Our plants move parts on hand-pushed carts between the stores and the assembly lines. We want an autonomous tugger, a driverless robot that pulls these carts, to take over the regular rounds.

1. Tow 750 kg of unbraked carts at 1 m/s on floors that slope by up to 1%. On our 1:12 ramps, tow 200 kg at 0.5 m/s and be able to park there.
2. Couple by hand to our carts' drawbar: a ring eye, 35 mm inside, of 20 mm round bar, 180 mm above the floor. The drawbar swings at least 60° to each side and pitches 10°.
3. Be at most 750 mm wide, 800 mm high and 1,300 mm long with its coupling. Without carts, it turns round in a 1.6 m aisle.
4. Weigh no more than 320 kg, the limit of our workshop hoist, and be liftable by slings.
5. Work an eight-hour shift on one charge.
6. Meet ISO 3691-4. At full speed and load it stops within 1 m of detecting a person ahead. Stop buttons are in reach at front and rear.
7. Back up to a cart at walking pace or less, with an attendant present.
8. When it is dead in an aisle, staff free it without tools and push it away.
9. Run indoors at 5 to 35 °C on painted concrete that is sometimes dusty. It is wiped down with wet cloths.
10. Controls and electronics are reached from above, since robots park side by side. A drive can be changed without stripping the robot.
11. We expect 60 a year. Aim for a build cost of 16,000 euros, bought units included.
12. The maker is a small sheet-metal and welding works. There is no money for press tools or moulds, and its welded frames vary by a millimetre or so.

# The design

**What the train asks of the tyres**

The carts have no brakes, so the robot must stop them as well as pull them. I budget 250 kg for the robot but work the load cases with 275 kg, so the full train is 1,025 kg. Starting at 0.3 m/s² with 3% rolling resistance takes 1,025 × (0.3 + 0.03 × 9.81) = 609 N. On the 1:12 ramp, 475 kg takes 387 N for the slope and 140 N for rolling.

Stopping is harder on the grip. At 0.85 m/s² the train would stop in 0.79 m, but with full load down 1% the tyres would have to give 821 N. On dust, at a friction of 0.4, they give 775 N, so they would slide. I brake at 0.7 m/s², which takes 0.71 m from 1 m/s. With 0.2 s to respond, that makes 0.91 m. Rolling resistance of 1.5% helps, and the tyres supply 718 − 151 = 567 N on the level and 667 N down 1%. Everything below the deck follows from getting that force into the floor.

**Where the driven wheels go**

One layout has driven wheels at the back and casters in front, which needs no springs. But the robot then turns about its rear end. With this body and the axle where the rear casters are, the nose sweeps a circle of 1.94 m, and the aisle is 1.6 m. A single steered drive wheel in front of fixed rear wheels has the same fault. I put two separately driven wheels near the middle, 520 mm apart, with a caster at each corner. The nose now sweeps 1.37 m.

Six wheels on a rigid frame don't all touch. At the foot of the ramp the front casters' trailing wheels, 385 mm ahead of the axle, stand 32 mm up, and the frame at the drive axle is 32 × 325/710 = 15 mm too high. So each drive wheel sits on a sprung arm that drops 18 mm and rises 10 mm before a rubber buffer touches.

The arm's shape matters for braking. Its pivot is 280 mm ahead of the wheel and only 58 mm above the floor, so braking lifts the wheel by 58/280 = 0.21 of the braking force. An arm half as long, pivoted at axle height, would lose 0.71, and the stop down 1% would need a friction of 0.41 instead of 0.34, which is more than dust gives.

The spring gives 6.6 N/mm × 90 mm = 594 N at 425 mm from the pivot, which is 900 N at the wheel. With the unsprung weight, each tyre bears about 1,050 N. Three steel plates at the front, 17 kg in all, and the 45 kg battery behind the axle keep the casters down against the springs. Pulling unloads the front casters by (180 + 0.21 × 325)/710 = 0.35 of the pull. They carry an estimated 440 N at rest, so the drives are limited to 1,200 N, which takes off 420 N. That is close, so the first robot's casters have to be weighed before the limit is fixed.

**The drive**

A 400 W servo motor gives 1.27 Nm. Through 30:1 at 90% that is 34 Nm at the wheel, or 680 N from both 200 mm wheels, against the 609 N needed. Starting up a 1% slope adds 100 N, which the short-term peak of twice the torque covers. At 3,000 rpm the robot does 1.05 m/s. The motor's 1.5 Nm brake becomes 45 Nm at the wheel, so both hold 900 N against 387 N on the ramp.

I buy a hub gearbox that sits inside the wheel, with its own pair of 70 mm bearings. Between motor and wheel, the same 88 mm of gearbox would take 58 mm more on each side, and the two motors stand only 110 mm apart.

The arm is 12.7 mm plate. The spring pushes 50 mm outside it, a twist of 30 Nm, or about 9 MPa just ahead of the spring, where the plate is 70 mm deep. Two bronze bushes run on a 20 mm pin held at both ends. The pin's own shoulder and head set the end play, so the scatter of the welded wheel well doesn't matter.

**A chassis without tools**

At 60 a year, and with no money for dies, the cost aim settles the construction: laser-cut plate, folded sheet, sawn tube and turned bar. The chassis plates tenon into each other and locate themselves for welding. The base is 7.94 mm, and the walls, webs and deck are 4.76 mm. The pivot seats are reamed in line after welding.

The battery, 400 × 260 × 330 mm, is the largest block. At floor level it would need a bay of its own and make the robot 1,430 mm long. I stand it on the deck, above the drives. A frame of 25.4 mm square tube bolts on with eight M8 screws and carries the upper skins.

Moulded covers would look softer, but their tools would be spread over too few robots. The skins are flat facets of folded steel: 1.9 mm for the hood, lid and nose, and 2.66 mm for the sides, because a flush M4 head is 2.5 mm deep. Tube holes are drilled through the panels they carry, and the lid has 2.5 mm of room at each side.

**Seeing ahead, and backing up**

A second safety scanner at the rear would allow automatic reversing, but it is among the dearest bought units, and an attendant is present at coupling anyway. I fit one, hung upside down under the nose, where its window looks out between the nose and the lower skirt. Backing is by a pendant on the rear panel, with a key switch and an enabling switch, at a monitored 0.3 m/s.

Scanner and stop buttons reach a safety controller on two channels. The motors brake the train on a monitored ramp. The spring brakes only hold, unless the ramp or the supply fails.

**Coupling, rescue and service**

The cart's eye lies between two jaws 45 mm apart on a 24.6 mm drop pin, so there is one pivot, which takes the carts' push as well as the pull. It allows 70° of swing and 15° of pitch.

A hand lever under the hood pulls both brakes off by Bowden cables, but only while it is held. If it latched, the robot would run away on the 1:12 ramp, where its own 224 N beats the 150 N that it takes to push. The lever's switch holds the torque off until it is back.

Hood and lid hinge up on gas springs, by 80° and 100°. The electrical plate stands upright behind the hood, with the battery's power cables leaving on one side and most signals on the other. Cables to the hood have a clipped loop at the hinge, and those to the motors flex at the arms. Sealed laps under both hinge seams lead wiping water out to the sides. A filtered fan blows 60 m³/h past the battery and down the electronics, which takes 110 W away at a rise of about 6 K. Two lifting eyes, rated 340 kg each, stand on posts under the lid.

For assembly the welded chassis is hoisted onto trestles. Each drive is built on its arm at the bench, with its spring held by a nut on its own rod, and goes in from below. Casters, weights, hitch and upper frame follow, then battery and electrics, nose, hood and lid, and last the rear and sides. To change a drive, a fitter opens the lid, hoists the robot onto trestles, takes off the side skirt, unplugs the motor, unhooks its brake cable, and removes two spring-seat screws and the pivot pin with its screw.

**Check against the brief**

- Towing: met by calculation, 680 N rated against 609 N on the level and 527 N on the ramp. A start up 1% takes 709 N, which needs the short-term peak. Parking: met, 387 N against 900 N from the brakes and 775 N of grip on dust.
- Coupling: met, 70° and 15°.
- Size: met, 650 wide, 720 high over the hinges and 1,170 long over the jaws. Aisle: met, 1.37 m.
- Mass: met, at about 275 kg, which is over my budget of 250 kg. Slings: met, about 138 kg on each eye against 340 kg.
- Shift: met by calculation. Full load without a pause, with motors and servo drives at about 80%, takes 302 / (0.9 × 0.8) + 110 = 529 W. A battery of 60 Ah would last 5.4 hours, so I fit 100 Ah: its 4.8 kWh last 9.1 hours when new. Below 88% of its capacity it no longer lasts the shift at this load and must be replaced, unless the rounds take less. The power drawn is to be tested on the real rounds.
- Stopping: not shown yet. The grip is enough by calculation, also with full load down 1% on dust, where the tyres must give 667 N and can give 775 N. The train stops in 0.91 m. That leaves 0.09 m for a response slower than 0.2 s, which is my assumption, so it must be measured with the full train on a dusty slope. Above 0.28 s, a faster scanner or safety controller is needed. The scanner's field is 1.21 m long, with 0.3 m in hand.
- Stop buttons: met, on the console and the rear panel. ISO 3691-4: to be assessed.
- Backing: met, at 0.3 m/s, but only by hand. That is the price of one scanner.
- Pushing when dead: missed. The release needs no tool, but the hood's key if the hood is locked, and one person has to hold the lever while another pushes. About 150 N is expected, to be tested. The lever must move from under the hood to the rear panel, behind a flap without a lock, where one hand can hold it while the other pushes. What has to be worked out is the cables' way there through the chassis, and a flap that a knock from a cart doesn't open.
- Temperature and wiping: to be tested.
- Access and drive change: met. The console faces up, hood and lid open over the electronics, and only a side skirt comes off for a drive.
- Cost: not costed. Bought units, material and hours have to be priced against the 16,000 euros before release. One scanner, folded skins and standard bought units serve it.

One more weak spot: at the top of a ramp the wheels want about 15 mm upward and the buffers touch after 10 mm, so casters may lift briefly. The bump stops must be about 8 mm shorter, and the tyres' 18 mm of room under the deck and the load left on the rear casters worked out again. Then this needs a trial with carts.

**Open points**

The model that follows doesn't have these yet:
- The brake lever at the rear: no robot goes out before it.
- Bump stops that let the wheels rise 15 mm.

design.py (build123d, millimetres) builds the pieces and their assembly, and ends with product, the parts list, where each made piece names the folder of its shop programs. Its other words: bodies: what moves as one, the first standing still; joins: how the copies of a body hold; joints: a tree, each at 0 in the pose drawn; stops: copies that meet at the end of a range; loops: pins that close a linkage; couples: gears, screws, belts and cables; rolls: how it runs on the floor; springs: their two ends; cables: drawn only; order: each copy with the way it comes from, and how far; show: about six seconds of the product at work; along: threaded on before the wire is fixed; carries: the load of its use; yearly: how many are made in a year; spec: the ratings, loads, sizes and flows of such a product; drives: what moves each axis. Part 1 of 4:

FILE: design.py
"""Autonomous tugger: two sprung drive wheels and four casters under a folded steel body. The nose points to -y, the robot's left is +x."""
from math import atan2, cos, dist, radians, sin, tan

from build123d import *


# ---- Stock
SKIN = 1.9  # hood, lid, nose and rear panel
SIDE = 2.66  # skins that take flush screws
BRACKET, WEB, PLATE, HEAVY, SLAB = 3.04, 4.76, 7.94, 12.7, 19.05
TUBE, TUBE_WALL = 25.4, 2.1
CLEAR = {3: 3.4, 4: 4.5, 5: 5.5, 6: 6.6, 8: 9, 12: 13.5}  # ISO 273 medium
FLUSH_HOLE, FLUSH_HEAD = 5.2, 9  # countersink for ISO 10642 M4
CLINCH, STANDOFF_HOLE = {4: (5.4, 7.9), 5: (6.4, 8.7)}, 4.2  # hole and body of the clinch nuts, by thread
CLINCH_HOLE = CLINCH[5][0]
WELD_NUT = {6: (11, 5, 8, 0.75), 8: (14, 6.5, 10.5, 0.9), 12: (19, 10, 14.8, 1.4)}  # DIN 929: flats, height, hole for the collar, collar's height
WELD_HOLE = {d: sizes[2] for d, sizes in WELD_NUT.items()}
RIVET_NUT, RIVET_SINK = {4: (6, 10), 5: (7, 12)}, 0.5  # hole and length by thread, and the depth of the flush head

# ---- Body
HALF, ROOF, SKIRT_BOTTOM = 325, 710, 30
FRAME_HALF, DECK_TOP = HALF - SIDE, 223
GAP = 1.5  # between panels
LID_GAP = 2.5  # at each side of the lid, for the scatter of the welded frame
ROOF_END, REAR_Y, REAR_TOP = 796, 921, 661
LID_LIP, RIB_X, RIB_H, BRACE_Y = 19, 238, 24, 640
HOOD_SEAM, LID_SEAM = 352, 450
LAP_REACH, LAP_UNDER, LAP_EAR, SEAM_SEAL_W = 7.5, 6, 1.5, 6  # the sealed laps under both hinge seams, from the seam
SWEEP = 27  # side facets, in plan
HOOD_SLOPE, CONSOLE_SLOPE = 52, 25
CONSOLE_Y = 331  # where the console leaves the roof
FACET_HALF, TIP_Y = 123, -144
NOSE_TOP, NOSE_CREASE, NOSE_BOTTOM, NOSE_HALF, UNDERCUT = 276, 197, 104, 320, 36
HOOD_GAP = 3.5
SEAL_T, LID_SEAL_T, PAD_GAP = 5, 1.6, 3.5  # foam, drawn at its free thickness and squeezed by 30%
HOOD_BOTTOM, HOOD_HALF = NOSE_TOP + HOOD_GAP, HALF - SKIN
CHEEK_KNEE, CHEEK_FOOT = 482, 181
CHEEK_RELIEFS, RELIEF_D = (35, 80), 4  # in the cheek's seam with the hood, from its lower and its upper end
PANEL_LIP, PANEL_LIP_INSET = 15, (18, 45)  # the side panel's flange along the cheek, and how far it stops short below and above
FLANGE = 22
SEAM = 0.9  # set-back of the square edges at the console's seams
NOTCH_HALF, NOTCH_TOP = 18, 122  # over the scanner's status window
NOSE_SCREWS, NOSE_SCREW_Z = (181, 288), 183
WING_X, WING_Y, WING_SWEEP, WING_TOP, WING_END = 115, -36, 10, 110, 321
GUARD_HALF, GUARD_Y, GUARD_TOP = 57, -109, 57
BEAM_SLOT_X, BEAM_SLOT_Z = 280, 81
WING_SCREWS, WING_SCREW_Z = (172, 284), 45
SKIRT_TOP, SKIRT_SEAM = 174, 812
TAIL_Y, TAIL_TOP, TAIL_EDGE = 954, 148, 170
TAB_Y, TAB_FOOT, TAB_TOP, TAB_H = (54, 436, 764), 40, 14, 15
SKIRT_SCREWS = [*((y, 179) for y in TAB_Y), *((y, 43) for y in (95, 268, 572, 746)), (38, 112), (349, 112), (800, 67), (800, 155)]
TAIL_SCREWS = [(826, 67), (826, 155)]
LOW_SCREWS = [(y, 184) for y in (95, 268, 572)]
RAIL_SCREWS, RAIL_SCREW_Z = (467, 826), DECK_TOP + TUBE / 2
POST_Y, POST_SCREWS = 367, (276, 452, 628)
TOP_SCREWS, TOP_SCREW_Z = (425, 568, 711), 692
GUSSET_SCREWS = [(767, 624), (863, 569)]
FRAME_SCREWS = [*((y, RAIL_SCREW_Z) for y in RAIL_SCREWS), *((POST_Y, z) for z in POST_SCREWS), *((y, TOP_SCREW_Z) for y in TOP_SCREWS)]
PANEL_SCREWS = [*LOW_SCREWS, *FRAME_SCREWS, *GUSSET_SCREWS]
WALL_SCREWS = [*TAIL_SCREWS, *SKIRT_SCREWS, *LOW_SCREWS]
BOW_Y, BOW_SCREWS, STRIP_END_SCREW = 390, (-145, 0, 145), (305, 436)
STRIP_SCREWS = [*((x, BOW_Y) for x in BOW_SCREWS), *((s * STRIP_END_SCREW[0], STRIP_END_SCREW[1]) for s in (1, -1))]

# ---- Hinges, latch, lights
HINGE_X, HINGE_W, HINGE_L, HINGE_T, HINGE_PITCH, HINGE_REACH = 237, 45, 25, 5, 28, 13
HINGE_Z = ROOF + HINGE_T
HOOD_OPEN, LID_OPEN = 80, 100
LATCH_UP, LATCH_SIZE, LATCH_KEY_X = 45, (97, 35), 17
LATCH_CUTOUT, LATCH_DEPTH, CAM_L, CAM_T = (86, 26), 46, 30, 4
LID_LATCH_DOWN, CAM_LAP = 98, 12  # the lid's latch on its rear slope, and the reach of its cam under the rear tube
LIGHT_X, LIGHT_Z, LIGHT_SLOT = 222, 226, (156, 19)
LIGHT_SIZE, LIGHT_PITCH, LENS_T, LIGHT_SPACER, BOARD_T = (186, 27), 172, 3, 6, 1.6

# ---- Console: x, and the way down its slope
STOP_AT, ISOLATOR_AT = (-189, 83), (188, 92)
BUTTONS_AT = [(134, 87 + 26.5 * k) for k in range(3)]
DISPLAY_AT, DISPLAY_SIZE, DISPLAY_PITCH = (0, 117), (175, 102), (112, 123)
STOP_TRAVEL = 4
STOP_HOLE, BUTTON_HOLE, ISOLATOR_PITCH, ISOLATOR_HOLE = 22.3, 16.2, 48, 14  # IEC 60947-5-1 and 60947-3 panel cut-outs

# ---- Axes
DRIVE_Y, TRACK, WHEEL_D, WHEEL_W, RATIO = 528, 520, 200, 60, 30
AXLE_Z = WHEEL_D / 2
PIVOT_Y, PIVOT_Z = DRIVE_Y - 280, 58  # a long, low arm, so that braking takes little load off the wheel
SWING, DROOP = 2.1, 3.7  # 10 up and 18 down at the wheel; the foot of a 1:12 ramp takes 15
CASTER_X, CASTER_Y = 220, (DRIVE_Y - 420, DRIVE_Y + 290)
CASTER_H, CASTER_D, CASTER_TRAIL, CASTER_PLATE, CASTER_PITCH = 128, 100, 35, (105, 85), (80, 60)
HITCH_Y, HITCH_Z, JAW_GAP = DRIVE_Y + 460, 180, 45

# ---- Chassis
INNER_HALF = FRAME_HALF - WEB
BASE_TOP, DECK_UNDER = SKIRT_BOTTOM + PLATE, DECK_TOP - WEB
BAY = 190  # length of a caster bay
WALL_Y = [y + s * (BAY + WEB) / 2 for y in CASTER_Y for s in (-1, 1)]  # middles of the four plates that stand across
FRAME_FRONT, FRAME_REAR = WALL_Y[0] - WEB / 2, WALL_Y[3] + WEB / 2
WEB_X = 192  # outer face of the webs
TENON, TENON_PLAY, TENON_X, TENON_Z, WEB_TENONS = 40, 0.25, 70, 90, (260, 660)
ROOT_GAP = 1  # round the tenons that are plug welded into the base plate
ARCH_W, ARCH_TOP = 84, 160  # for the motor
WELL_FRONT, WEB_WINDOW_Y = WALL_Y[1] + 10, 348
WINDOW_W, HAND_HOLE = 310, (PIVOT_Y - 20, DRIVE_Y - 72)  # windows in the plates; the one in the base plate lets a hand reach pivot screws and motor plugs
# A stack of traction weights in the nose, against the battery behind the drive axle, puts the centre of mass where the springs can carry most of it.
WEIGHT_SIZE, WEIGHT_BOLT_X, WEIGHTS = (300, 136), 100, 3  # 5.7 kg each
WEIGHT_STACKS = [(CASTER_Y[0], CASTER_H + PLATE)]  # y, and the face that it lies on
# Two lifting eyes stand on posts over the webs, in line with the centre of mass and 335 above it. With the lid open, plumb slings pass everything.
LIFT_Y, LIFT_POST_D, LIFT_POST_H, LIFT_TIE_H = 480, 31.75, 350, 40
LIFT_SPIGOT_D, LIFT_SPIGOT_L, LIFT_THREAD_L = 16, 4, 29
LUG_H, LUG_W, LUG_T = 35, 36, SLAB  # strut lugs
NOSE_GROMMET, MOTOR_GROMMET_Y, IMU_AT, IMU_PITCH = (0, -25), 245, (-240, 440), 50
TONGUE_HALF, TONGUE_Y, DECK_GROMMET_HOLE = 60, -108, 40  # the deck's reach into the nose
KEEPER_W, KEEPER_PITCH, KEEPER_SCREW_Y = 80, 50, -68
WALL_WINDOW, WALL_WINDOW_AT = (270, 110), (565, 112)  # behind the side skirt, to inspect tyre and spring

# ---- Upper frame
RAIL_X = FRAME_HALF - TUBE / 2
RAIL_TOP, FRAME_TOP = DECK_TOP + TUBE, ROOF - BRACKET
POST_FRONT, REAR_POST_Y = POST_Y - TUBE / 2, FRAME_REAR - TUBE / 2
TOP_RAIL_END, REAR_POST_TOP = 790, 654
SEAM_SEAL_AT = LAP_REACH - 0.5 - SEAM_SEAL_W / 2  # from the seam
LID_SEAL_W, LID_SEAL_Y = TUBE - 6, (LID_SEAM + SEAM_SEAL_AT + SEAM_SEAL_W / 2, TOP_RAIL_END - 5)  # it butts on the seam's seal
FRAME_BOLTS, HEAD_HOLE = (410, 560, 710, 860), 14.5
REAR_SCREWS, REAR_LOW_SCREW = (290, 440, 590), (200, 195)

# ---- Plugs: one family for each duty, as width and height, or as a diameter. The sockets of one family on one unit are coded apart
SIGNAL_PLUG, PLUG_24V, PLUG_48V, PHASE_PLUG, DATA_PLUG = (9, 8), (11, 10), (13, 13), (15, 16), (10,)
CHARGE_PLUG_SIZE, BATTERY_PLUG_SIZE, POLE_PITCH = (24, 16), (46, 21), 22  # plus and minus share one polarised 120 A housing

# ---- Drive unit and suspension
ARM_FACE, ARM_HUB_R, ARM_EYE_R, ARM_EYE_TOP, ARM_BOTTOM = 216, 68, 28, 100, SKIRT_BOTTOM
ARM_X, WHEEL_IN = ARM_FACE - HEAVY, (TRACK - WHEEL_W) / 2 - ARM_FACE
SPIGOT_D, CARRIER_PCD, RIM_PILOT, RIM_PCD, RIM_D = 90, 110, 120, 142, 170
SPIGOT_L, MOTOR_SQUARE, MOTOR_PILOT, MOTOR_PCD, MOTOR_SHAFT = 16, 60, 50, 70, 14  # 60 mm servo flange
SHAFT_KEY, SHAFT_KEY_L, KEY_SEAT, KEYWAY_DEPTH = 5, 20, 3, 2.3  # DIN 6885 A 5 x 5 x 20, and its depths in shaft and sleeve
SLEEVE_PLAY, KEYWAY_PLAY = 0.03, 0.07  # sliding fits of the gearbox's input: F7 on the h6 shaft, D10 on the h9 key
CARRIER_END, SUN_END, SUN_COLLAR_D, SUN_END_PLAY = 62, 63.5, 22, 0.2  # the ends from the arm's face, and the play at the sun's collar
STATOR_L, BRAKE_L, ENCODER_L, MOTOR_FLANGE = 85, 35, 25, 8
MOTOR_PLUGS = {"power": (-60, PHASE_PLUG), "brake": (-96, PLUG_24V), "encoder": (-132, DATA_PLUG)}  # from the motor's flange
BRAKE_LEVER_Z, BRAKE_LEVER_R, BRAKE_LEVER_SWING = -112, 52, 12  # each brake's hand release
BRAKE_LEVER_T, BRAKE_LEVER_W, BRAKE_RING_R, CABLE_STOP_Y = 3, 10, 18, 27
PIN_D, PIN_PLAY, BUSH_D, BUSH_L, BUSH_FLANGE = 20, 0.04, 24, 20, 2  # ISO 2795 bushes
PIN_STEP_D, PIN_HEAD_D, PIN_JOURNAL, LEAD_IN = 14, 25, 122, 0.5  # the pin's ends in web and side wall
BOSS_D, BOSS_STEP_D, BUSH_PRESS = 38.1, 36, 0.045
JOURNAL_PLAY = 0.08  # in the loose bushes, whose bores close when they are pressed in
END_PLAY = 0.1  # at each bush; the pin's journal sets it, whatever the width of the welded wheel well
BOSS_X, BOSS_L = WEB_X + END_PLAY + BUSH_FLANGE, PIN_JOURNAL - 2 * (END_PLAY + BUSH_FLANGE)
SPRING_X, SPRING_Y = TRACK / 2, DRIVE_Y + 145
SPRING_D, SPRING_WIRE, SPRING_COILS, SPRING_FITTED, SPRING_FREE = 56, 5.5, 11, 120, 210  # 6.6 N/mm, 900 N at the wheel
SEAT_D, SEAT_T, SEAT_SPIGOT, SPIGOT_H, SEAT_PIN_PITCH = 56, 5, 44, 10, 32
SEAT_FLANGE, SEAT_FLANGE_T, SEAT_BORE, SEAT_SCREW_PITCH = 70, 8, 14, 56  # the upper seat
SEAT_HOLE, SEAT_PILOT_PLAY, SEAT_PILOT_H = 25, 0.6, 6  # its pilot in the deck, whose hole passes the droop nut
SEAT_H, SEAT_Z = SEAT_T + SPIGOT_H, DECK_UNDER - SEAT_FLANGE_T - SPRING_FITTED - SEAT_T
ROD_L, ROD_EYE_D, ROD_EYE_W, BUFFER_D, BUFFER_BORE = 280, 25, 14, 36, 11.5  # DIN 444 M12 eye bolt, longer than the free spring on its seats
FOOT_Z, FOOT_D, FOOT_STEP_D, FOOT_THREAD_L, FOOT_SHOULDER, ARM_TAIL_R = 62, 25.4, 20, 25, 16, 22  # the stub on which that eye rocks
FOOT_L, FOOT_STEP_L = SPRING_X - FOOT_SHOULDER / 2 - ARM_FACE, HEAVY - 2

# ---- Brake release by hand: one lever on the deck, under the hood, pulls both brakes off by Bowden cables
RELEASE_LEVER_AT, RELEASE_PIVOT_H, RELEASE_DRUM_R, RELEASE_L, RELEASE_SWING = (110, 240), 48, 14, 130, 45  # x and y are where the cables pass the deck
RELEASE_SPIGOT_D, RELEASE_SCREW_PITCH, RELEASE_FORK = 24, 48, 22
BOWDEN_D, BOWDEN_PITCH, BOWDEN_BEND = 5, 12, 50

# ---- Hitch: the cart's ring eye, 35 inside and of 20 round bar, lies straight in the jaws. It swings +-70 degrees on the one pin and pitches +-15
HITCH_PLATE, HITCH_PITCH, JAW_W, HITCH_HOLE = (200, 84), (160, 40), 110, 25
HANDLE_D, HANDLE_L, HANDLE_Z, HANDLE_PRESS = 10, 100, 46, 0.03  # the pin's cross handle

# ---- Struts: y, z of the lower and the upper eye
STRUT_EYE, STRUT_NECK, STRUT_GLAND, STRUT_D, STRUT_ROD = 10, 24, 54, 18, 8
STRUT_RESERVE = 20  # the stroke that each gas spring has left when its cover is shut
HOOD_STRUT_X, HOOD_STRUT = HOOD_HALF - LUG_T - STRUT_EYE / 2, ((287, DECK_TOP + LUG_H), (262, 607))
LID_STAY_X, LID_STAY = RIB_X + WEB + LUG_T + STRUT_EYE / 2, ((773, DECK_TOP + LUG_H), (574, ROOF - SKIN - LUG_H))

# ---- Scanner, battery, electrical plate, rear panel
SCANNER_Y, SCANNER_TOP, SCANNER_W, SCANNER_WINDOW = -54, 132, 106.6, 86
SCANNER_SCREWS, SCANNER_SCREW_Z, MOUNT_SCREW = (-20, -64), 115, (36, 160)
BATTERY, BATTERY_Y, TRAY_HALF, STRAP_W, STRAP_SCREW = (400, 260, 330), 635, 240, 80, (219, 22)
PAD_W, PAD_X = 30, 178  # close to the legs of the strap, which then hardly bows
BATTERY_PLUGS = {"power": (120, -1, BATTERY_PLUG_SIZE), "can": (-140, -1, DATA_PLUG), "charge": (-50, 1, CHARGE_PLUG_SIZE)}  # x, front or rear, family
CHARGE_LEAD = 12  # 2 x 6 mm2 and the pilot core
PANEL_Y, PANEL_Z, PANEL_HALF, PANEL_BOLTS = POST_FRONT - SIDE, (232, 630), 320, (300, 570)
DIN_Z, DIN_L, DIN_H, DIN_SCREWS = 550, 520, 7.5, (-250, 250, -58)  # EN 60715 rail 35 x 7.5
DUCT_Z, DUCT, DUCT_PITCH, DUCT_SCREWS = 412, (460, 64, 62), 20, (-190, 0, 190)  # 52 or more stay free for plugs and fingers on each side
GROMMET_X, GROMMET_HOLE = 266, 50
ROW_Z, RELAY_Z = 290, 283  # the lower row of units
PRECHARGE_X, FUSE_X, CONTACTOR_X, SERVO_X, RELAY_X = 250, 210, (160, 100), (20, -60), -170
FUSE_HOLES, CONTACTOR_HOLES, SERVO_HOLES = [(0, 52), (0, -42)], [(10, 52), (-10, -42)], [(31, 44), (-31, 44), (31, -44), (-31, -44)]
RELAY_SIZE, RELAY_PITCH, STANDOFF_L = (130, 90), (122, 52), 12
PLUG_L, PLUG_ROWS = 12, (26, 50)  # rows count from the plate
UNITS = {  # x of each copy, z, width x height x depth, and each plug's x, upper (1), lower (-1) or front (0) side, row and family
    "terminals": ((190,), DIN_Z, (78, 70, 64),
                  {"plus": (30, -1, 1, PLUG_48V), "minus": (10, -1, 1, PLUG_48V), "left": (-10, -1, 1, PLUG_48V), "right": (-30, -1, 1, PLUG_48V),
                   "feed": (30, -1, 0, PLUG_48V), "converter": (-30, -1, 0, PLUG_48V)}),
    "converter": ((120,), DIN_Z, (56, 100, 90), {"in": (-20, -1, 1, PLUG_48V), "out": (20, -1, 1, PLUG_24V)}),
    "computer": ((30,), DIN_Z, (118, 100, 66),
                 {"can": (50, -1, 1, DATA_PLUG), "imu": (30, -1, 1, SIGNAL_PLUG), "supply": (10, -1, 1, PLUG_24V), "safety": (-10, -1, 1, SIGNAL_PLUG),
                  "net": (-50, -1, 1, DATA_PLUG), "display": (50, 1, 1, SIGNAL_PLUG)}),
    "radio": ((-50,), DIN_Z, (38, 100, 84), {"net": (10, -1, 1, DATA_PLUG), "antenna": (-10, -1, 1, DATA_PLUG)}),
    "switch": ((-100,), DIN_Z, (58, 100, 84),
               {"computer": (20, -1, 1, DATA_PLUG), "radio": (0, -1, 1, DATA_PLUG), "scanner": (-20, -1, 1, DATA_PLUG), "supply": (20, -1, 0, PLUG_24V),
                "service": (-20, -1, 0, DATA_PLUG)}),
    "safety": ((-180,), DIN_Z, (98, 96, 118),
               {"supply": (40, -1, 1, PLUG_24V), "left": (20, -1, 1, SIGNAL_PLUG), "right": (0, -1, 1, SIGNAL_PLUG), "scanner": (-20, -1, 1, SIGNAL_PLUG),
                "rear": (-40, -1, 1, SIGNAL_PLUG), "computer": (40, -1, 0, SIGNAL_PLUG), "release": (20, -1, 0, SIGNAL_PLUG), "coil 1": (0, -1, 0, PLUG_24V),
                "pendant": (-20, -1, 0, SIGNAL_PLUG), "coil 2": (-40, -1, 0, PLUG_24V), "stop": (-40, 1, 1, SIGNAL_PLUG), "buttons": (0, 1, 1, SIGNAL_PLUG)}),
    "precharge": ((PRECHARGE_X,), ROW_Z, (36, 66, 36), {"a": (-10, 1, 0, PLUG_48V), "b": (10, 1, 0, PLUG_48V)}),
    "fuse": ((FUSE_X,), ROW_Z, (36, 66, 60), {"in": (-10, 1, 1, PLUG_48V), "out": (10, 1, 1, PLUG_48V)}),
    "contactor": (CONTACTOR_X, ROW_Z, (56, 66, 62),
                  {"a": (20, 1, 1, PLUG_48V), "coil": (0, 1, 1, PLUG_24V), "b": (-20, 1, 1, PLUG_48V), "tap a": (20, 1, 0, PLUG_48V), "tap b": (-20, 1, 0, PLUG_48V)}),
    "servo": (SERVO_X, ROW_Z, (72, 76, 60),
              {"supply": (20, 1, 1, PLUG_48V), "safety": (0, 1, 1, SIGNAL_PLUG), "can in": (-20, 1, 1, DATA_PLUG), "logic": (20, 1, 0, PLUG_24V),
               "can out": (-20, 1, 0, DATA_PLUG), "motor": (9, 0, 0, PHASE_PLUG), "encoder": (-9, 0, 0, DATA_PLUG)}),
}
RELAY_PLUGS = {"in": (50, 1), "safety": (30, 1), "switch": (10, 1), "drives": (-10, 1), "computer": (-30, 1), "rear": (-50, 1),
               "brake 1": (40, 0), "brake 2": (20, 0), "light 1": (-20, 0), "light 2": (-40, 0)}  # x, and upper edge (1) or upright (0)
RELAY_PIN_INSET, UPRIGHT_PLUG_H = 8, 9
LIGHT_PLUG_X = 66
FAN_AT, FAN_HOLE, FAN_PITCH, FAN_T = (-170, 530), 116, 105, 25  # 120 mm fan
REAR_STOP_AT, RELEASE_AT, PORT_AT, ANTENNA_AT, SOUNDER_AT = (0, 560), (80, 560), (140, 560), (220, 590), (-70, 560)
CHARGE_AT, CHARGE_HOLE, CHARGE_PITCH = (150, DUCT_Z), 40, 48
PENDANT_AT, PENDANT, PENDANT_SOCKET_AT, MODE_AT = (-230, 260), (70, 140, 36), (-140, 290), (-140, 370)  # the hand control's foot, its size, socket and key switch
HOLDER_BACK, HOLDER_WALL, HOLDER_PLAY, HOLDER_POCKET, HOLDER_SCREW = 6, 3, 0.5, 55, (20, 85)
# The fan blows filtered air in. The deck is closed, so all of it passes the battery, goes over the electrical plate, down its units
# and out through the open underside of the nose: 60 m3/h take 110 W away at a rise of 6 K.

# ---- Cable supports
CLIP_SIZE, CLIP_H = (11, 16), 9
LOOM_DOWN, LOOM_DEPTH, LOOM_W = 35, 24, 20  # the bar under the console, and the depth of the cables on it
LOOM_X = (STOP_AT[0], DISPLAY_AT[0] + 20, BUTTONS_AT[0][0], ISOLATOR_AT[0] + 9, ISOLATOR_AT[0] - 9)  # stop, display, buttons, isolator in and out
LOOP_X, LOOP_Y, LOOP_TOP = (-220, 80, -180, GROMMET_X + 12, GROMMET_X), (400, 430, 450), 665  # the same cables behind the electrical plate
DECK_CLIP_X, DECK_CLIP_Y = (-190, -210, -235, -255), 215  # lights and scanner
RELEASE_CLIP_X, RELEASE_LEAD_Y = 200, 22  # the lead of the release lever's switch, behind the Bowden cables
BAR_H, BAR_CLIP_Y, BAR_LANES = 62, (570, 740), (-24, -12, 0, 12, 24)  # the cables to the rear panel

HANDS, SIDES = ("left", "right"), (1, -1)
X, Y, Z = Vector(1, 0, 0), Vector(0, 1, 0), Vector(0, 0, 1)
ON_FLOOR = (Align.CENTER, Align.CENTER, Align.MIN)
HANGING = (Align.CENTER, Align.CENTER, Align.MAX)


# ================================================================ Shared geometry
def fold(t, inward, first, *leaves):
    """One sheet, t thick, folded with an inside radius of t. Faces are outlines on its outer side, drawn to sharp corners.
    A leaf is (number of the face that it hangs on, outline), and its outline begins with the two ends of its bend."""
    outlines = [[Vector(p) for p in points] for points in (first, *(points for _, points in leaves))]
    faces = [Face(Wire.make_polygon(points)) for points in outlines]
    normals = [faces[0].normal_at() * (1 if faces[0].normal_at().dot(inward) > 0 else -1)]
    plates, bends = [Solid.extrude(faces[0], normals[0] * t)], []

    def strip(a, u, out, start, end, depth):
        corners = [a + u * s + out * d - u.cross(out) * 2 * t for s, d in ((start, -depth), (end, -depth), (end, 2), (start, 2))]
        return Solid.extrude(Face(Wire.make_polygon(corners)), u.cross(out) * 4 * t)

    for k, (parent, _) in enumerate(leaves, 1):
        a, b, c = outlines[k][:3]
        u, n, length = (b - a).normalized(), normals[parent], (b - a).length
        out = u.cross(n) * (-1 if faces[parent].is_inside((a + b) / 2 + u.cross(n) * 2, 0.01) else 1)
        on = (c - a - u * (c - a).dot(u)).normalized()
        turn = atan2(on.dot(n), on.dot(out))
        back = (2 * t if turn > 0 else t) * tan(abs(turn) / 2)
        normals.append(n * cos(turn) - out * sin(turn))
        plates.append(Solid.extrude(faces[k], normals[k] * t) - strip(a, u, -on, -50, length + 50, back))
        ends = []
        for end, way in ((0, -1), (length, 1)):
            relief = faces[parent].is_inside(a + u * (end + way * 14) - out * 2, 0.01)
            ends.append(end + way * (2 * t if relief else 14 + 2 * back))
            if relief:
                plates[parent] -= strip(a, u, out, *sorted((end, ends[-1])), back + t)
        plates[parent] -= strip(a, u, out, *ends, back)
        bends.append((parent, k, a, u, out, on, turn, back))
    for parent, k, a, u, out, on, turn, back in bends:
        root, n = a - out * back, normals[parent]
        spans = [[(v - p).dot(u) for v in map(Vector, plates[i].vertices()) if (v - p).cross(u).length < 1e-4] for i, p in ((parent, root), (k, a + on * back))]
        start, end = max(map(min, spans)), min(map(max, spans))
        section = Face(Wire.make_polygon([root + u * start, root + u * end, root + u * end + n * t, root + u * start + n * t]))
        axis = Axis(root + n * (2 * t if turn > 0 else -t), out.cross(n) * (1 if turn > 0 else -1))
        plates.append(Solid.revolve(section, abs(turn) / radians(1), axis))
    return plates[0].fuse(*plates[1:]).clean()


def lip(a, b, way, length, inset=(0, 0), mitre=(0, 0)):
    """Outline of a flange on the edge from a to b."""
    a, b = Vector(a), Vector(b)
    u = (b - a).normalized()
    way = (way - u * way.dot(u)).normalized() * length
    a, b = a + u * inset[0], b - u * inset[1]
    return [a, b, b + way - u * mitre[1], a + way + u * mitre[0]]


def flipped(points, s):
    return [Vector(s * p.X, p.Y, p.Z) for p in map(Vector, points)]


def place(origin, z_dir=Z, x_dir=None):
    return Plane(origin, x_dir=x_dir or (Y if abs(Vector(z_dir).X) > 0.99 else X), z_dir=z_dir).location


def corners(pitch_x, pitch_y, x=0, y=0):
    return [(x + i * pitch_x / 2, y + j * pitch_y / 2) for i in SIDES for j in SIDES]


def swung(point, axis, angle):
    """y, z of a point after it has turned about an axis along x."""
    y, z, a = point[0] - axis[0], point[1] - axis[1], radians(angle)
    return axis[0] + y * cos(a) - z * sin(a), axis[1] + y * sin(a) + z * cos(a)


def hood_point(x, z):
    return Vector(x, TIP_Y + max(abs(x) - FACET_HALF, 0) * tan(radians(SWEEP)) + (z - HOOD_BOTTOM) / tan(radians(HOOD_SLOPE)), z)


def console_corner(x):
    """Where the hood's facets meet the console."""
    fall = tan(radians(CONSOLE_SLOPE))
    rise = (ROOF - HOOD_BOTTOM - (CONSOLE_Y - hood_point(x, HOOD_BOTTOM).Y) * fall) / (1 - fall / tan(radians(HOOD_SLOPE)))
    return hood_point(x, HOOD_BOTTOM + rise)


def nose_point(x, z):
    """On the nose's outer face; x = None gives the left corner of the middle facet."""
    inset = UNDERCUT * min((NOSE_TOP - z) / (NOSE_TOP - NOSE_CREASE), 1)
    corner = FACET_HALF - inset * tan(radians(SWEEP / 2))
    x = corner if x is None else x
    return Vector(x, TIP_Y + inset + max(abs(x) - corner, 0) * tan(radians(SWEEP)), z)


def wing_point(x, z):
    return Vector(x, WING_Y + (abs(x) - WING_X) * tan(radians(WING_SWEEP)), z)


def swept(s, angle):
    """Along a face that is swept back in plan, toward +x, and its outward normal."""
    a = radians(angle)
    return Vector(cos(a), s * sin(a), 0), Vector(s * sin(a), -cos(a), 0)


def light_place(s):
    along = swept(s, SWEEP)[0]
    up = nose_point(s * LIGHT_X, NOSE_TOP) - nose_point(s * LIGHT_X, NOSE_CREASE)
    return place(nose_point(s * LIGHT_X, LIGHT_Z), along.cross(up), along)


def on_console(x, down):
    return CONSOLE.location * Pos(x, -down)


def on_rear(x, z):
    return place((x, FRAME_REAR + SKIN, z), Y)


def skirt_edge(z, grow):
    """The top edge of the side skirt with its three tabs, from front to rear."""
    return [(y + dy, z + dz) for y in TAB_Y
            for dy, dz in ((-TAB_FOOT / 2 - grow, 0), (-TAB_TOP / 2 - grow, TAB_H), (TAB_TOP / 2 + grow, TAB_H), (TAB_FOOT / 2 + grow, 0))]


def side_places(points, s):
    return [place((s * HALF, y, z), s * X) for y, z in points]


def hinge_holes(y):
    return [(s * HINGE_X + k * HINGE_PITCH / 2, y) for s in SIDES for k in SIDES]


CONSOLE = Plane((0, CONSOLE_Y, ROOF), x_dir=X, z_dir=(0, -sin(radians(CONSOLE_SLOPE)), cos(radians(CONSOLE_SLOPE))))
HOOD = Plane((0, TIP_Y, HOOD_BOTTOM), x_dir=X, z_dir=(0, -sin(radians(HOOD_SLOPE)), cos(radians(HOOD_SLOPE))))
LID_SLOPE = Plane((0, ROOF_END, ROOF), x_dir=X, z_dir=(0, ROOF - REAR_TOP, REAR_Y - ROOF_END))
LATCH, LID_LATCH = HOOD.location * Pos(0, LATCH_UP), LID_SLOPE.location * Pos(0, LID_LATCH_DOWN)
SKIRT_FRONT = nose_point(HALF, NOSE_CREASE).Y
NOSE_SCREW_PLACES = [place(nose_point(s * x, NOSE_SCREW_Z), *swept(s, SWEEP)[::-1]) for s in SIDES for x in NOSE_SCREWS]
WING_SCREW_PLACES = [place(wing_point(s * x, WING_SCREW_Z), *swept(s, WING_SWEEP)[::-1]) for s in SIDES for x in WING_SCREWS]
REAR_SCREW_SPOTS = [(s * RAIL_X, z) for s in SIDES for z in REAR_SCREWS]
HOLDER_SCREWS = [(PENDANT_AT[0] + s * HOLDER_SCREW[0], PENDANT_AT[1] + HOLDER_SCREW[1]) for s in SIDES]
REAR_LOW_SPOTS = [(s * REAR_LOW_SCREW[0], REAR_LOW_SCREW[1]) for s in SIDES]


def console_seams():
    """The three seams between console and hood: for each, the outline of its flange, in the plane that the two flanges share and stopped short at both ends."""
    low, high = console_corner(FACET_HALF), console_corner(HOOD_HALF)
    seams = [(*flipped([low], -1), low, (27, 27)), (low, high, (30, 23)), (*flipped([low, high], -1), (30, 23))]
    return [lip(a, b, -CONSOLE.z_dir - (b - a).cross(HOOD.y_dir).normalized() * (1 if b.X > a.X else -1), FLANGE, inset) for a, b, inset in seams]


# ================================================================ Skin
def make_hood():
    low, high = (console_corner(x) - HOOD.y_dir * SEAM for x in (FACET_HALF, HOOD_HALF))
    tip, corner = hood_point(FACET_HALF, HOOD_BOTTOM), hood_point(HOOD_HALF, HOOD_BOTTOM)
    facets = [(0, flipped([tip, low, high, corner], s)) for s in SIDES]
    hems = [(0, lip(*flipped([tip], -1), tip, Y, FLANGE, (5, 5), (6, 6)))]
    hems += [(k, flipped(lip(tip, corner, Y, FLANGE, (5, 4), (6, 2)), s)) for k, s in enumerate(SIDES, 1)]
    with BuildPart() as p:
        add(fold(SKIN, Y, [tip, low, *flipped([low, tip], -1)], *facets, *hems, *enumerate(console_seams())))
        with BuildSketch(LATCH):
            RectangleRounded(*LATCH_CUTOUT, 3)
        extrude(amount=-SKIN, mode=Mode.SUBTRACT)
    return p.part


def make_console():
    low, high = (console_corner(x) + CONSOLE.y_dir * SEAM for x in (FACET_HALF, HOOD_HALF))
    top = Vector(HOOD_HALF, CONSOLE_Y, ROOF)
    ledge = lip(top, *flipped([top], -1), Y, HOOD_SEAM - GAP / 2 - CONSOLE_Y)
    with BuildPart() as p:
        add(fold(SKIN, -Z, [top, high, low, *flipped([low, high, top], -1)], (0, ledge), *((0, seam) for seam in console_seams())))
        with BuildSketch(CONSOLE):
            with Locations((DISPLAY_AT[0], -DISPLAY_AT[1])):
                RectangleRounded(DISPLAY_SIZE[0] + 1, DISPLAY_SIZE[1] + 1, 3)
                with GridLocations(*DISPLAY_PITCH, 2, 2):
                    Circle(CLEAR[5] / 2)
            with Locations((ISOLATOR_AT[0], -ISOLATOR_AT[1])):
                Circle(ISOLATOR_HOLE / 2)
                with GridLocations(ISOLATOR_PITCH, ISOLATOR_PITCH, 2, 2):
                    Circle(CLEAR[4] / 2)
            with Locations((STOP_AT[0], -STOP_AT[1])):
                Circle(STOP_HOLE / 2)
            with Locations([(x, -down) for x, down in BUTTONS_AT]):
                Circle(BUTTON_HOLE / 2)
        extrude(amount=-SKIN, mode=Mode.SUBTRACT)
        with Locations([(x, y, ROOF) for x, y in hinge_holes(HOOD_SEAM - HINGE_REACH)]):
            Hole(CLINCH_HOLE / 2, SKIN)
    return p.part


def make_cheek():
    high, corner, rear = console_corner(HOOD_HALF), hood_point(HOOD_HALF, HOOD_BOTTOM), HOOD_SEAM - GAP / 2
    with BuildPart() as p:
        with BuildSketch() as s:
            Polygon((corner.Y, corner.Z), (CHEEK_FOOT, HOOD_BOTTOM), (rear, CHEEK_KNEE), (rear, ROOF), (CONSOLE_Y, ROOF), (high.Y, high.Z), align=None)
            fillet(s.vertices(), 1.5)
            up = (high - corner).normalized()
            with Locations([(spot.Y, spot.Z) for spot in (corner + up * CHEEK_RELIEFS[0], high - up * CHEEK_RELIEFS[1])]):
                Circle(RELIEF_D / 2, mode=Mode.SUBTRACT)
        extrude(amount=SKIN)
    return p.part


def make_nose_band():
    top, end = nose_point(None, NOSE_CREASE), nose_point(NOSE_HALF, NOSE_CREASE)
    drop = Z * (NOSE_CREASE - NOSE_BOTTOM)
    with BuildPart() as p:
        add(fold(SKIN, Y, [top, top - drop, *flipped([top - drop, top], -1)], *((0, flipped([top, top - drop, end - drop, end], s)) for s in SIDES)))
        with BuildSketch(Plane.XZ.offset(-top.Y)):
            with Locations((0, NOSE_BOTTOM)):
                RectangleRounded(2 * NOTCH_HALF, 2 * (NOTCH_TOP - NOSE_BOTTOM), 4)
        extrude(amount=-SKIN, mode=Mode.SUBTRACT)
        with Locations(NOSE_SCREW_PLACES):
            Hole(CLEAR[6] / 2, SKIN)
    return p.part


def make_nose_brow():
    top, low, top_end, low_end = (nose_point(x, z) for x in (None, NOSE_HALF) for z in (NOSE_TOP, NOSE_CREASE))
    facets = [(0, flipped([top, low, low_end, top_end], s)) for s in SIDES]
    ledges = [(0, lip(*flipped([top], -1), top, Y, FLANGE, (5, 5), (6, 6)))]
    ledges += [(k, flipped(lip(top, top_end, Y, FLANGE, (5, 3), (6, 2)), s)) for k, s in enumerate(SIDES, 1)]
    with BuildPart() as p:
        add(fold(SKIN, Y, [top, low, *flipped([low, top], -1)], *facets, *ledges))
        for s in SIDES:
            with BuildSketch(light_place(s)):
                RectangleRounded(*LIGHT_SLOT, 2)
            extrude(amount=-SKIN, mode=Mode.SUBTRACT)
    return p.part


def make_front_skirt():
    def upright(x, y):
        return [Vector(x, y, GUARD_TOP), Vector(x, y, SKIRT_BOTTOM)]

    nose, root = upright(GUARD_HALF, GUARD_Y), upright(WING_X, WING_Y)
    wing = root + [wing_point(x, z) for x, z in ((WING_END, SKIRT_BOTTOM), (WING_END, BEAM_SLOT_Z), (BEAM_SLOT_X, BEAM_SLOT_Z), (BEAM_SLOT_X, WING_TOP),
                                                 (WING_X + 16, WING_TOP), (WING_X + 3, GUARD_TOP))]
    with BuildPart() as p:
        add(fold(SIDE, Y, nose + flipped(nose[::-1], -1), *((0, flipped(nose + root[::-1], s)) for s in SIDES),
                 *((k, flipped(wing, s)) for k, s in enumerate(SIDES, 1))))
        with Locations(WING_SCREW_PLACES):
            Hole(CLEAR[6] / 2, SIDE)
    return p.part


def side_panel(s):
    rear, bottom, foot = HOOD_SEAM + GAP / 2, SKIRT_TOP + GAP / 3, CHEEK_FOOT + GAP / 2
    tip = nose_point(HALF, NOSE_TOP).Y
    knee, heel = (rear, CHEEK_KNEE - GAP / 2), (foot - 2, NOSE_TOP)
    outline = [(SKIRT_FRONT, bottom), *skirt_edge(bottom, GAP / 3), (REAR_Y, bottom), (REAR_Y, REAR_TOP), (ROOF_END, ROOF), (rear, ROOF),
               knee, heel, (tip, NOSE_TOP), (SKIRT_FRONT, NOSE_CREASE)]
    ledge = lip((s * HALF, tip, NOSE_TOP), (s * HALF, foot, NOSE_TOP), -s * X, 18, (30, 20))
    slant = lip((s * HALF, *heel), (s * HALF, *knee), -s * X, PANEL_LIP, PANEL_LIP_INSET)
    with BuildPart() as p:
        add(fold(SIDE, -s * X, [(s * HALF, y, z) for y, z in outline], (0, ledge), (0, slant)))
        with Locations(side_places(PANEL_SCREWS, s)):
            CounterSinkHole(FLUSH_HOLE / 2, FLUSH_HEAD / 2, SIDE, 90)
    return p.part


def make_side_panel_left():
    return side_panel(1)


def make_side_panel_right():
    return side_panel(-1)


def side_skirt(s):
    top, rear = SKIRT_TOP - GAP / 3, SKIRT_SEAM - GAP / 3
    with BuildPart() as p:
        with BuildSketch(Plane.YZ.offset(s * HALF)) as outline:
            Polygon((SKIRT_FRONT, SKIRT_BOTTOM), (rear, SKIRT_BOTTOM), (rear, top), *skirt_edge(top, 0)[::-1], (SKIRT_FRONT, top), align=None)
            fillet(outline.vertices(), 1.5)
        extrude(amount=-s * SIDE)
        with Locations(side_places(SKIRT_SCREWS, s)):
            CounterSinkHole(FLUSH_HOLE / 2, FLUSH_HEAD / 2, SIDE, 90)
    return p.part


def make_side_skirt_left():
    return side_skirt(1)


def make_side_skirt_right():
    return side_skirt(-1)


def make_rear_skirt():
    top, front = SKIRT_TOP - GAP / 3, SKIRT_SEAM + GAP / 3
    notch_x, notch_z = HITCH_PLATE[0] / 2 + 3, HITCH_Z - HITCH_PLATE[1] / 2 - 4  # for the hitch
    half = [Vector(x, TAIL_Y, z) for x, z in ((HALF, SKIRT_BOTTOM), (HALF, TAIL_TOP), (notch_x, TAIL_TOP), (notch_x, notch_z))]
    wing = [(HALF, y, z) for y, z in ((TAIL_Y, SKIRT_BOTTOM), (TAIL_Y, TAIL_TOP), (REAR_Y, TAIL_EDGE), (REAR_Y, top), (front, top), (front, SKIRT_BOTTOM))]
    slope = Vector(0, REAR_Y - TAIL_Y, TAIL_EDGE - TAIL_TOP)
    cap = lip(half[2], half[1], slope, slope.length - 1, (0, 3 * SIDE))
    sill = lip(half[0], *flipped(half[:1], -1), -Y, 28, (5 * SIDE, 5 * SIDE))  # takes a knock from behind
    with BuildPart() as p:
        add(fold(SIDE, -Y, half + flipped(half[::-1], -1), *((0, flipped(leaf, s)) for leaf in (wing, cap) for s in SIDES), (0, sill)))
        with Locations([spot for s in SIDES for spot in side_places(TAIL_SCREWS, s)]):
            CounterSinkHole(FLUSH_HOLE / 2, FLUSH_HEAD / 2, SIDE, 90)
    return p.part


def make_cross_strip():
    with BuildPart() as p:
        with BuildSketch():
            with Locations((0, (HOOD_SEAM + LID_SEAM) / 2)):
                RectangleRounded(2 * FRAME_HALF - GAP / 2, LID_SEAM - HOOD_SEAM - GAP, 1)
            with Locations(STRIP_SCREWS):
                Circle(CLEAR[5] / 2, mode=Mode.SUBTRACT)
            with Locations(hinge_holes(HOOD_SEAM + HINGE_REACH) + hinge_holes(LID_SEAM - HINGE_REACH)):
                Circle(CLINCH_HOLE / 2, mode=Mode.SUBTRACT)
        extrude(amount=BRACKET)
    return p.part


# A lap under each hinge seam carries a foam seal, on which hood or lid shuts. Water stays in the seam and runs off at its ends, by the side panels.
LAP_HALF = FRAME_HALF - TUBE - 1  # between the top rails


def make_hood_lap():  # y = 0 is the seam; its ears pass ahead of the top rails
    with BuildPart() as p:
        with BuildSketch():
            for half, rear in ((LAP_HALF, LAP_UNDER), (FRAME_HALF - GAP / 4, LAP_EAR)):
                with Locations((0, (rear - LAP_REACH) / 2)):
                    RectangleRounded(2 * half, rear + LAP_REACH, 1)
        extrude(amount=BRACKET)
    return p.part


def make_lid_lap():
    return flat_bar(2 * LAP_HALF, LAP_UNDER + LAP_REACH, BRACKET)


def make_seam_seal():
    return flat_bar(2 * RAIL_X + LID_SEAL_W, SEAM_SEAL_W, LID_SEAL_T)


def make_lid():
    half = FRAME_HALF - LID_GAP
    front, crest, knee, hem = ([(s * half, y, z) for s in SIDES]
                               for y, z in ((LID_SEAM + GAP / 2, ROOF), (ROOF_END, ROOF), (REAR_Y, REAR_TOP), (REAR_Y, REAR_TOP - LID_LIP)))
    with BuildPart() as p:
        add(fold(SKIN, -Z, front + crest[::-1], (0, crest + knee[::-1]), (1, knee + hem[::-1])))
        with Locations([(x, y, ROOF) for x, y in hinge_holes(LID_SEAM + HINGE_REACH)]):
            Hole(CLINCH_HOLE / 2, SKIN)
        with BuildSketch(LID_LATCH):
            RectangleRounded(*LATCH_CUTOUT, 3)
        extrude(amount=-SKIN, mode=Mode.SUBTRACT)
    return p.part


def make_lid_rib():
    fall = (ROOF - REAR_TOP) / (REAR_Y - ROOF_END)
    top, front, rear = ROOF - SKIN, LID_SEAM + LAP_REACH + 2.5, FRAME_REAR - TUBE - 10
    crest = ROOF_END - SKIN * tan(atan2(fall, 1) / 2)
    end = top - (rear - crest) * fall
    with BuildPart() as p:
        with BuildSketch() as s:
            Polygon((front, top), (front, top - 14), (front + 40, top - RIB_H), (crest, top - RIB_H), (rear, end - 8), (rear, end), (crest, top), align=None)
            fillet(s.vertices(), 3)
        extrude(amount=WEB)
    return p.part


def flat_bar(length, width, t):
    with BuildPart() as p:
        with BuildSketch():
            Rectangle(length, width)
        extrude(amount=t)
    return p.part


def make_lid_brace():
    return flat_bar(2 * RIB_X, RIB_H, WEB)


def make_loom_bar():
    return flat_bar(2 * HOOD_HALF, LOOM_W, BRACKET)

def make_rear_panel():
    bottom, top = TAIL_EDGE + GAP, REAR_TOP - LID_LIP - 2 * GAP
    with BuildPart() as p:
        with BuildSketch():
            with Locations((0, (bottom + top) / 2)):
                RectangleRounded(2 * FRAME_HALF - GAP, top - bottom, 2)
            with Locations((0, HITCH_Z)):
                RectangleRounded(HITCH_PLATE[0] + 6, HITCH_PLATE[1] + 6, 3, mode=Mode.SUBTRACT)
            with Locations((0, top)):  # finger notch under the lid's lip
                RectangleRounded(110, 36, 12, mode=Mode.SUBTRACT)
            holes = {CLEAR[5]: REAR_SCREW_SPOTS, CLEAR[4]: REAR_LOW_SPOTS + corners(FAN_PITCH, FAN_PITCH, *FAN_AT) + corners(CHARGE_PITCH, CHARGE_PITCH, *CHARGE_AT),
                     STOP_HOLE: [REAR_STOP_AT, PORT_AT, SOUNDER_AT, PENDANT_SOCKET_AT, MODE_AT], BUTTON_HOLE: [RELEASE_AT, ANTENNA_AT], FAN_HOLE: [FAN_AT],
                     CHARGE_HOLE: [CHARGE_AT], CLINCH[4][0]: HOLDER_SCREWS}
            for d, spots in holes.items():
                with Locations(spots):
                    Circle(d / 2, mode=Mode.SUBTRACT)
        extrude(amount=SKIN)
    return p.part


def make_hood_seal():
    def edge(inset):
        half = [(FACET_HALF - inset * tan(radians(SWEEP / 2)), TIP_Y + inset),
                (NOSE_HALF - 16, nose_point(NOSE_HALF - 16, NOSE_TOP).Y + inset / cos(radians(SWEEP)))]
        return [(-x, y) for x, y in half[::-1]] + half

    with BuildPart() as p:
        with BuildSketch():
            Polygon(*edge(9), *edge(FLANGE - 2)[::-1], align=None)
        extrude(amount=SEAL_T)
    return p.part


def make_lid_seal():
    with BuildPart() as p:
        with BuildSketch():
            RectangleRounded(LID_SEAL_W, LID_SEAL_Y[1] - LID_SEAL_Y[0], 0.5)
        extrude(amount=LID_SEAL_T)
    return p.part


def make_light_lens():
    with BuildPart() as p:
        with BuildSketch():
            RectangleRounded(*LIGHT_SIZE, 3)
            with GridLocations(LIGHT_PITCH, 0, 2, 1):
                Circle(2.5, mode=Mode.SUBTRACT)
        extrude(amount=LENS_T)
    return p.part


def circuit_board(size, holes):
    with BuildPart() as p:
        with BuildSketch():
            Rectangle(*size)
            with Locations(holes):
                Circle(1.6, mode=Mode.SUBTRACT)
        extrude(amount=BOARD_T)
    return p.part


def make_light_board():
    return circuit_board(LIGHT_SIZE, [(s * LIGHT_PITCH / 2, 0) for s in SIDES])


def make_relay_board():
    return circuit_board(RELAY_SIZE, corners(*RELAY_PITCH))


# ================================================================ Chassis: plates that are tenoned into each other and welded
WEB_MID = WEB_X - WEB / 2
STRAP_SCREWS = corners(2 * STRAP_SCREW[0], 2 * STRAP_SCREW[1], 0, BATTERY_Y)
KEEPER_SCREWS = [(LATCH_KEY_X + s * KEEPER_PITCH / 2, KEEPER_SCREW_Y) for s in SIDES]
IMU_SCREWS = [(IMU_AT[0] + s * IMU_PITCH / 2, IMU_AT[1]) for s in SIDES]
FRAME_BOLT_SPOTS = [(s * RAIL_X, y) for s in SIDES for y in FRAME_BOLTS]
HITCH_BOLTS = corners(*HITCH_PITCH, 0, HITCH_Z)
SEAT_SCREWS = corners(2 * SPRING_X, SEAT_SCREW_PITCH, 0, SPRING_Y)
LIFT_SPOTS = [(s * WEB_MID, LIFT_Y) for s in SIDES]
RELEASE_SCREWS = [(RELEASE_LEVER_AT[0] + s * RELEASE_SCREW_PITCH / 2, RELEASE_LEVER_AT[1]) for s in SIDES]
DECK_GROMMETS = [NOSE_GROMMET, *((x, MOTOR_GROMMET_Y) for x in SERVO_X)]


def mortises(play):
    """Slots in base plate and deck for the cross plates and the webs."""
    with BuildSketch() as s:
        with Locations([(k * TENON_X, y) for k in SIDES for y in WALL_Y[1:3]]):
            Rectangle(TENON + TENON_PLAY, WEB + play)
        with Locations([(k * WEB_MID, y) for k in SIDES for y in WEB_TENONS]):
            Rectangle(WEB + play, TENON + TENON_PLAY)
    return s.sketch


def make_base_plate():
    def behind_wing(x):
        return x, wing_point(x, 0).Y + (SIDE + PLATE) / cos(radians(WING_SWEEP))

    bay_x, well_end = CASTER_X - BAY / 2, WALL_Y[2] - 12
    half = [(GUARD_HALF - 2, GUARD_Y + SIDE + 0.5), behind_wing(WING_X - 4), behind_wing(INNER_HALF - 16), (INNER_HALF - 16, FRAME_FRONT + WEB),
            (bay_x, FRAME_FRONT + WEB), (bay_x, WALL_Y[1] - WEB / 2), (INNER_HALF, WALL_Y[1] - WEB / 2),
            (INNER_HALF, WELL_FRONT), (WEB_X, WELL_FRONT), (WEB_X, DRIVE_Y - ARCH_W / 2), (45, DRIVE_Y - ARCH_W / 2),
            (45, DRIVE_Y + ARCH_W / 2), (WEB_X, DRIVE_Y + ARCH_W / 2),
            (WEB_X, well_end), (INNER_HALF, well_end), (INNER_HALF, WALL_Y[2] + WEB / 2), (bay_x, WALL_Y[2] + WEB / 2), (bay_x, FRAME_REAR)]
    with BuildPart() as p:
        with BuildSketch() as s:
            Polygon(*half, *[(-x, y) for x, y in half[::-1]], align=None)
            fillet(s.vertices(), 2)
            add(mortises(ROOT_GAP), mode=Mode.SUBTRACT)
            with Locations((0, sum(HAND_HOLE) / 2)):
                RectangleRounded(WINDOW_W, HAND_HOLE[1] - HAND_HOLE[0], 20, mode=Mode.SUBTRACT)
        extrude(amount=PLATE)
    return p.part


def make_deck():  # the floor of the electrical bay: the caster shelves close its two pockets
    half = [(TONGUE_HALF, TONGUE_Y), (TONGUE_HALF + 40, FRAME_FRONT), (FRAME_HALF, FRAME_FRONT), (FRAME_HALF, FRAME_REAR)]
    with BuildPart() as p:
        with BuildSketch() as s:
            Polygon(*half, *[(-x, y) for x, y in half[::-1]], align=None)
            fillet(s.vertices(), 2.5)
            add(mortises(TENON_PLAY), mode=Mode.SUBTRACT)
            with Locations([(0, y) for y, _ in WEIGHT_STACKS]):
                RectangleRounded(WEIGHT_SIZE[0] + 10, WEIGHT_SIZE[1] + 10, 20, mode=Mode.SUBTRACT)
            with Locations((0, CASTER_Y[1])):
                RectangleRounded(2 * CASTER_X + 40, BAY - 90, 20, mode=Mode.SUBTRACT)
            holes = {WELD_HOLE[8]: FRAME_BOLT_SPOTS, WELD_HOLE[6]: STRAP_SCREWS, DECK_GROMMET_HOLE: DECK_GROMMETS, CLEAR[6]: SEAT_SCREWS,
                     SEAT_HOLE: [(k * SPRING_X, SPRING_Y) for k in SIDES], LIFT_SPIGOT_D + 0.4: LIFT_SPOTS, RELEASE_SPIGOT_D + 0.4: [RELEASE_LEVER_AT],
                     4: KEEPER_SCREWS + IMU_SCREWS + RELEASE_SCREWS}
            for d, spots in holes.items():
                with Locations(spots):
                    Circle(d / 2, mode=Mode.SUBTRACT)
        extrude(amount=WEB)
    return p.part


def wall_across():
    """Outline of the four plates that stand across the chassis, in x and z."""
    with BuildSketch() as s:
        with Locations((0, (BASE_TOP + DECK_UNDER) / 2)):
            Rectangle(2 * INNER_HALF, DECK_UNDER - BASE_TOP)
        with Locations((0, TENON_Z)):
            Rectangle(2 * (FRAME_HALF - 1), TENON)
    return s.sketch


def make_cross_plate():
    with BuildPart() as p:
        with BuildSketch():
            add(wall_across())
            with Locations([(s * TENON_X, (SKIRT_BOTTOM + DECK_TOP) / 2) for s in SIDES]):
                Rectangle(TENON, DECK_TOP - SKIRT_BOTTOM - 2)
            with Locations((0, 85)):
                RectangleRounded(WINDOW_W, 50, 15, mode=Mode.SUBTRACT)
        extrude(amount=WEB)
    return p.part


def make_front_plate():
    with BuildPart() as p:
        with BuildSketch():
            add(wall_across())
            with Locations([(s * MOUNT_SCREW[0], MOUNT_SCREW[1]) for s in SIDES]):
                Circle(WELD_HOLE[6] / 2, mode=Mode.SUBTRACT)
        extrude(amount=WEB)
    return p.part


def make_rear_plate():
    with BuildPart() as p:
        with BuildSketch():
            add(wall_across())
            with Locations(HITCH_BOLTS):
                Circle(WELD_HOLE[12] / 2, mode=Mode.SUBTRACT)
            with Locations(REAR_LOW_SPOTS):
                Circle(2, mode=Mode.SUBTRACT)
        extrude(amount=WEB)
    return p.part


def pivot_bore(d):
    """The reamed seat of the pivot pin in a wall, with a lead-in on both faces."""
    return Pos(PIVOT_Y, PIVOT_Z) * turned((0, 0), (d / 2 + LEAD_IN, 0), (d / 2, LEAD_IN), (d / 2, WEB - LEAD_IN), (d / 2 + LEAD_IN, WEB), (0, WEB))


def make_web():
    front, rear = WALL_Y[1] + WEB / 2, WALL_Y[2] - WEB / 2
    with BuildPart() as p:
        with BuildSketch():
            with Locations(((front + rear) / 2, (BASE_TOP + DECK_UNDER) / 2)):
                Rectangle(rear - front, DECK_UNDER - BASE_TOP)
            with Locations([(y, (SKIRT_BOTTOM + DECK_TOP) / 2) for y in WEB_TENONS]):
                Rectangle(TENON, DECK_TOP - SKIRT_BOTTOM - 2)
            with Locations((DRIVE_Y, 0)):
                RectangleRounded(ARCH_W, 2 * ARCH_TOP, 20, mode=Mode.SUBTRACT)
            with Locations((WEB_WINDOW_Y, 160)):
                RectangleRounded(180, 60, 20, mode=Mode.SUBTRACT)
        extrude(amount=WEB)
        add(pivot_bore(PIN_STEP_D), mode=Mode.SUBTRACT)
    return p.part


def make_side_wall():
    with BuildPart() as p:
        with BuildSketch():
            with Locations(((FRAME_FRONT + FRAME_REAR) / 2, (SKIRT_BOTTOM + DECK_UNDER) / 2)):
                Rectangle(FRAME_REAR - FRAME_FRONT, DECK_UNDER - SKIRT_BOTTOM)
            with Locations([(y, TENON_Z) for y in WALL_Y]):
                Rectangle(WEB + TENON_PLAY, TENON + TENON_PLAY, mode=Mode.SUBTRACT)
            with Locations([(y, CASTER_H + PLATE / 2) for y in CASTER_Y]):
                Rectangle(TENON + TENON_PLAY, PLATE + TENON_PLAY, mode=Mode.SUBTRACT)
            with Locations(WALL_WINDOW_AT):
                RectangleRounded(*WALL_WINDOW, 25, mode=Mode.SUBTRACT)
            with Locations(WALL_SCREWS):
                Circle(2, mode=Mode.SUBTRACT)
        extrude(amount=WEB)
        add(pivot_bore(PIN_HEAD_D), mode=Mode.SUBTRACT)
    return p.part


def make_caster_shelf():
    with BuildPart() as p:
        with BuildSketch():
            Rectangle(2 * INNER_HALF, BAY)
            Rectangle(2 * (FRAME_HALF - 1), TENON)
            with GridLocations(2 * WEIGHT_BOLT_X, 0, 2, 1):
                Circle(4, mode=Mode.SUBTRACT)
            with GridLocations(2 * CASTER_X, 0, 2, 1), GridLocations(*CASTER_PITCH, 2, 2):
                Circle(4, mode=Mode.SUBTRACT)
        extrude(amount=PLATE)
    return p.part


def make_skirt_lug():
    pitch = (WING_SCREWS[1] - WING_SCREWS[0]) / cos(radians(WING_SWEEP))
    with BuildPart() as p:
        with BuildSketch():
            RectangleRounded(pitch + 24, 2 * (WING_SCREW_Z - SKIRT_BOTTOM), 3)
            with GridLocations(pitch, 0, 2, 1):
                Circle(3, mode=Mode.SUBTRACT)
        extrude(amount=PLATE)
    return p.part


def make_nose_bracket():
    along, out = swept(1, SWEEP)
    a, b = (nose_point(x, NOSE_CREASE) - out * SKIN - Z * NOSE_CREASE for x in (NOSE_SCREWS[0] - 30, NOSE_SCREWS[1] + 15))
    h = Z * 12
    with BuildPart() as p:
        add(fold(WEB, Y, [a + h, b + h, b - h, a - h], *((0, lip(end + h, end - h, Y, FRAME_FRONT - end.Y)) for end in (a, b))))
        with Locations([place(nose_point(x, NOSE_CREASE) - out * SKIN - Z * NOSE_CREASE, out, along) for x in NOSE_SCREWS]):
            Hole(WELD_HOLE[6] / 2, WEB)
    return p.part


def make_strut_lug():
    with BuildPart() as p:
        with BuildSketch():
            Circle(LUG_W / 2)
            Rectangle(LUG_W, LUG_H, align=(Align.CENTER, Align.MAX))
            Circle(3, mode=Mode.SUBTRACT)
        extrude(amount=LUG_T)
    return p.part


def make_lifting_post():  # z = 0 stands on the deck
    r, spigot, floor = LIFT_POST_D / 2, LIFT_SPIGOT_D / 2, LIFT_POST_H - LIFT_THREAD_L
    return turned((0, -LIFT_SPIGOT_L), (spigot - 1, -LIFT_SPIGOT_L), (spigot, 1 - LIFT_SPIGOT_L), (spigot, 0), (r, 0), (r, LIFT_POST_H - 0.5),
                  (r - 0.5, LIFT_POST_H), (6, LIFT_POST_H), (6, floor), (0, floor))


def make_lifting_tie():  # holds the posts apart under a two-leg sling
    return flat_bar(2 * WEB_MID - LIFT_POST_D, LIFT_TIE_H, WEB)


def make_traction_weight():
    with BuildPart() as p:
        with BuildSketch():
            RectangleRounded(*WEIGHT_SIZE, 15)
            SlotOverall(100, 30, mode=Mode.SUBTRACT)  # hand hole
            with GridLocations(2 * WEIGHT_BOLT_X, 0, 2, 1):
                Circle(CLEAR[8] / 2, mode=Mode.SUBTRACT)
        extrude(amount=SLAB)
    return p.part
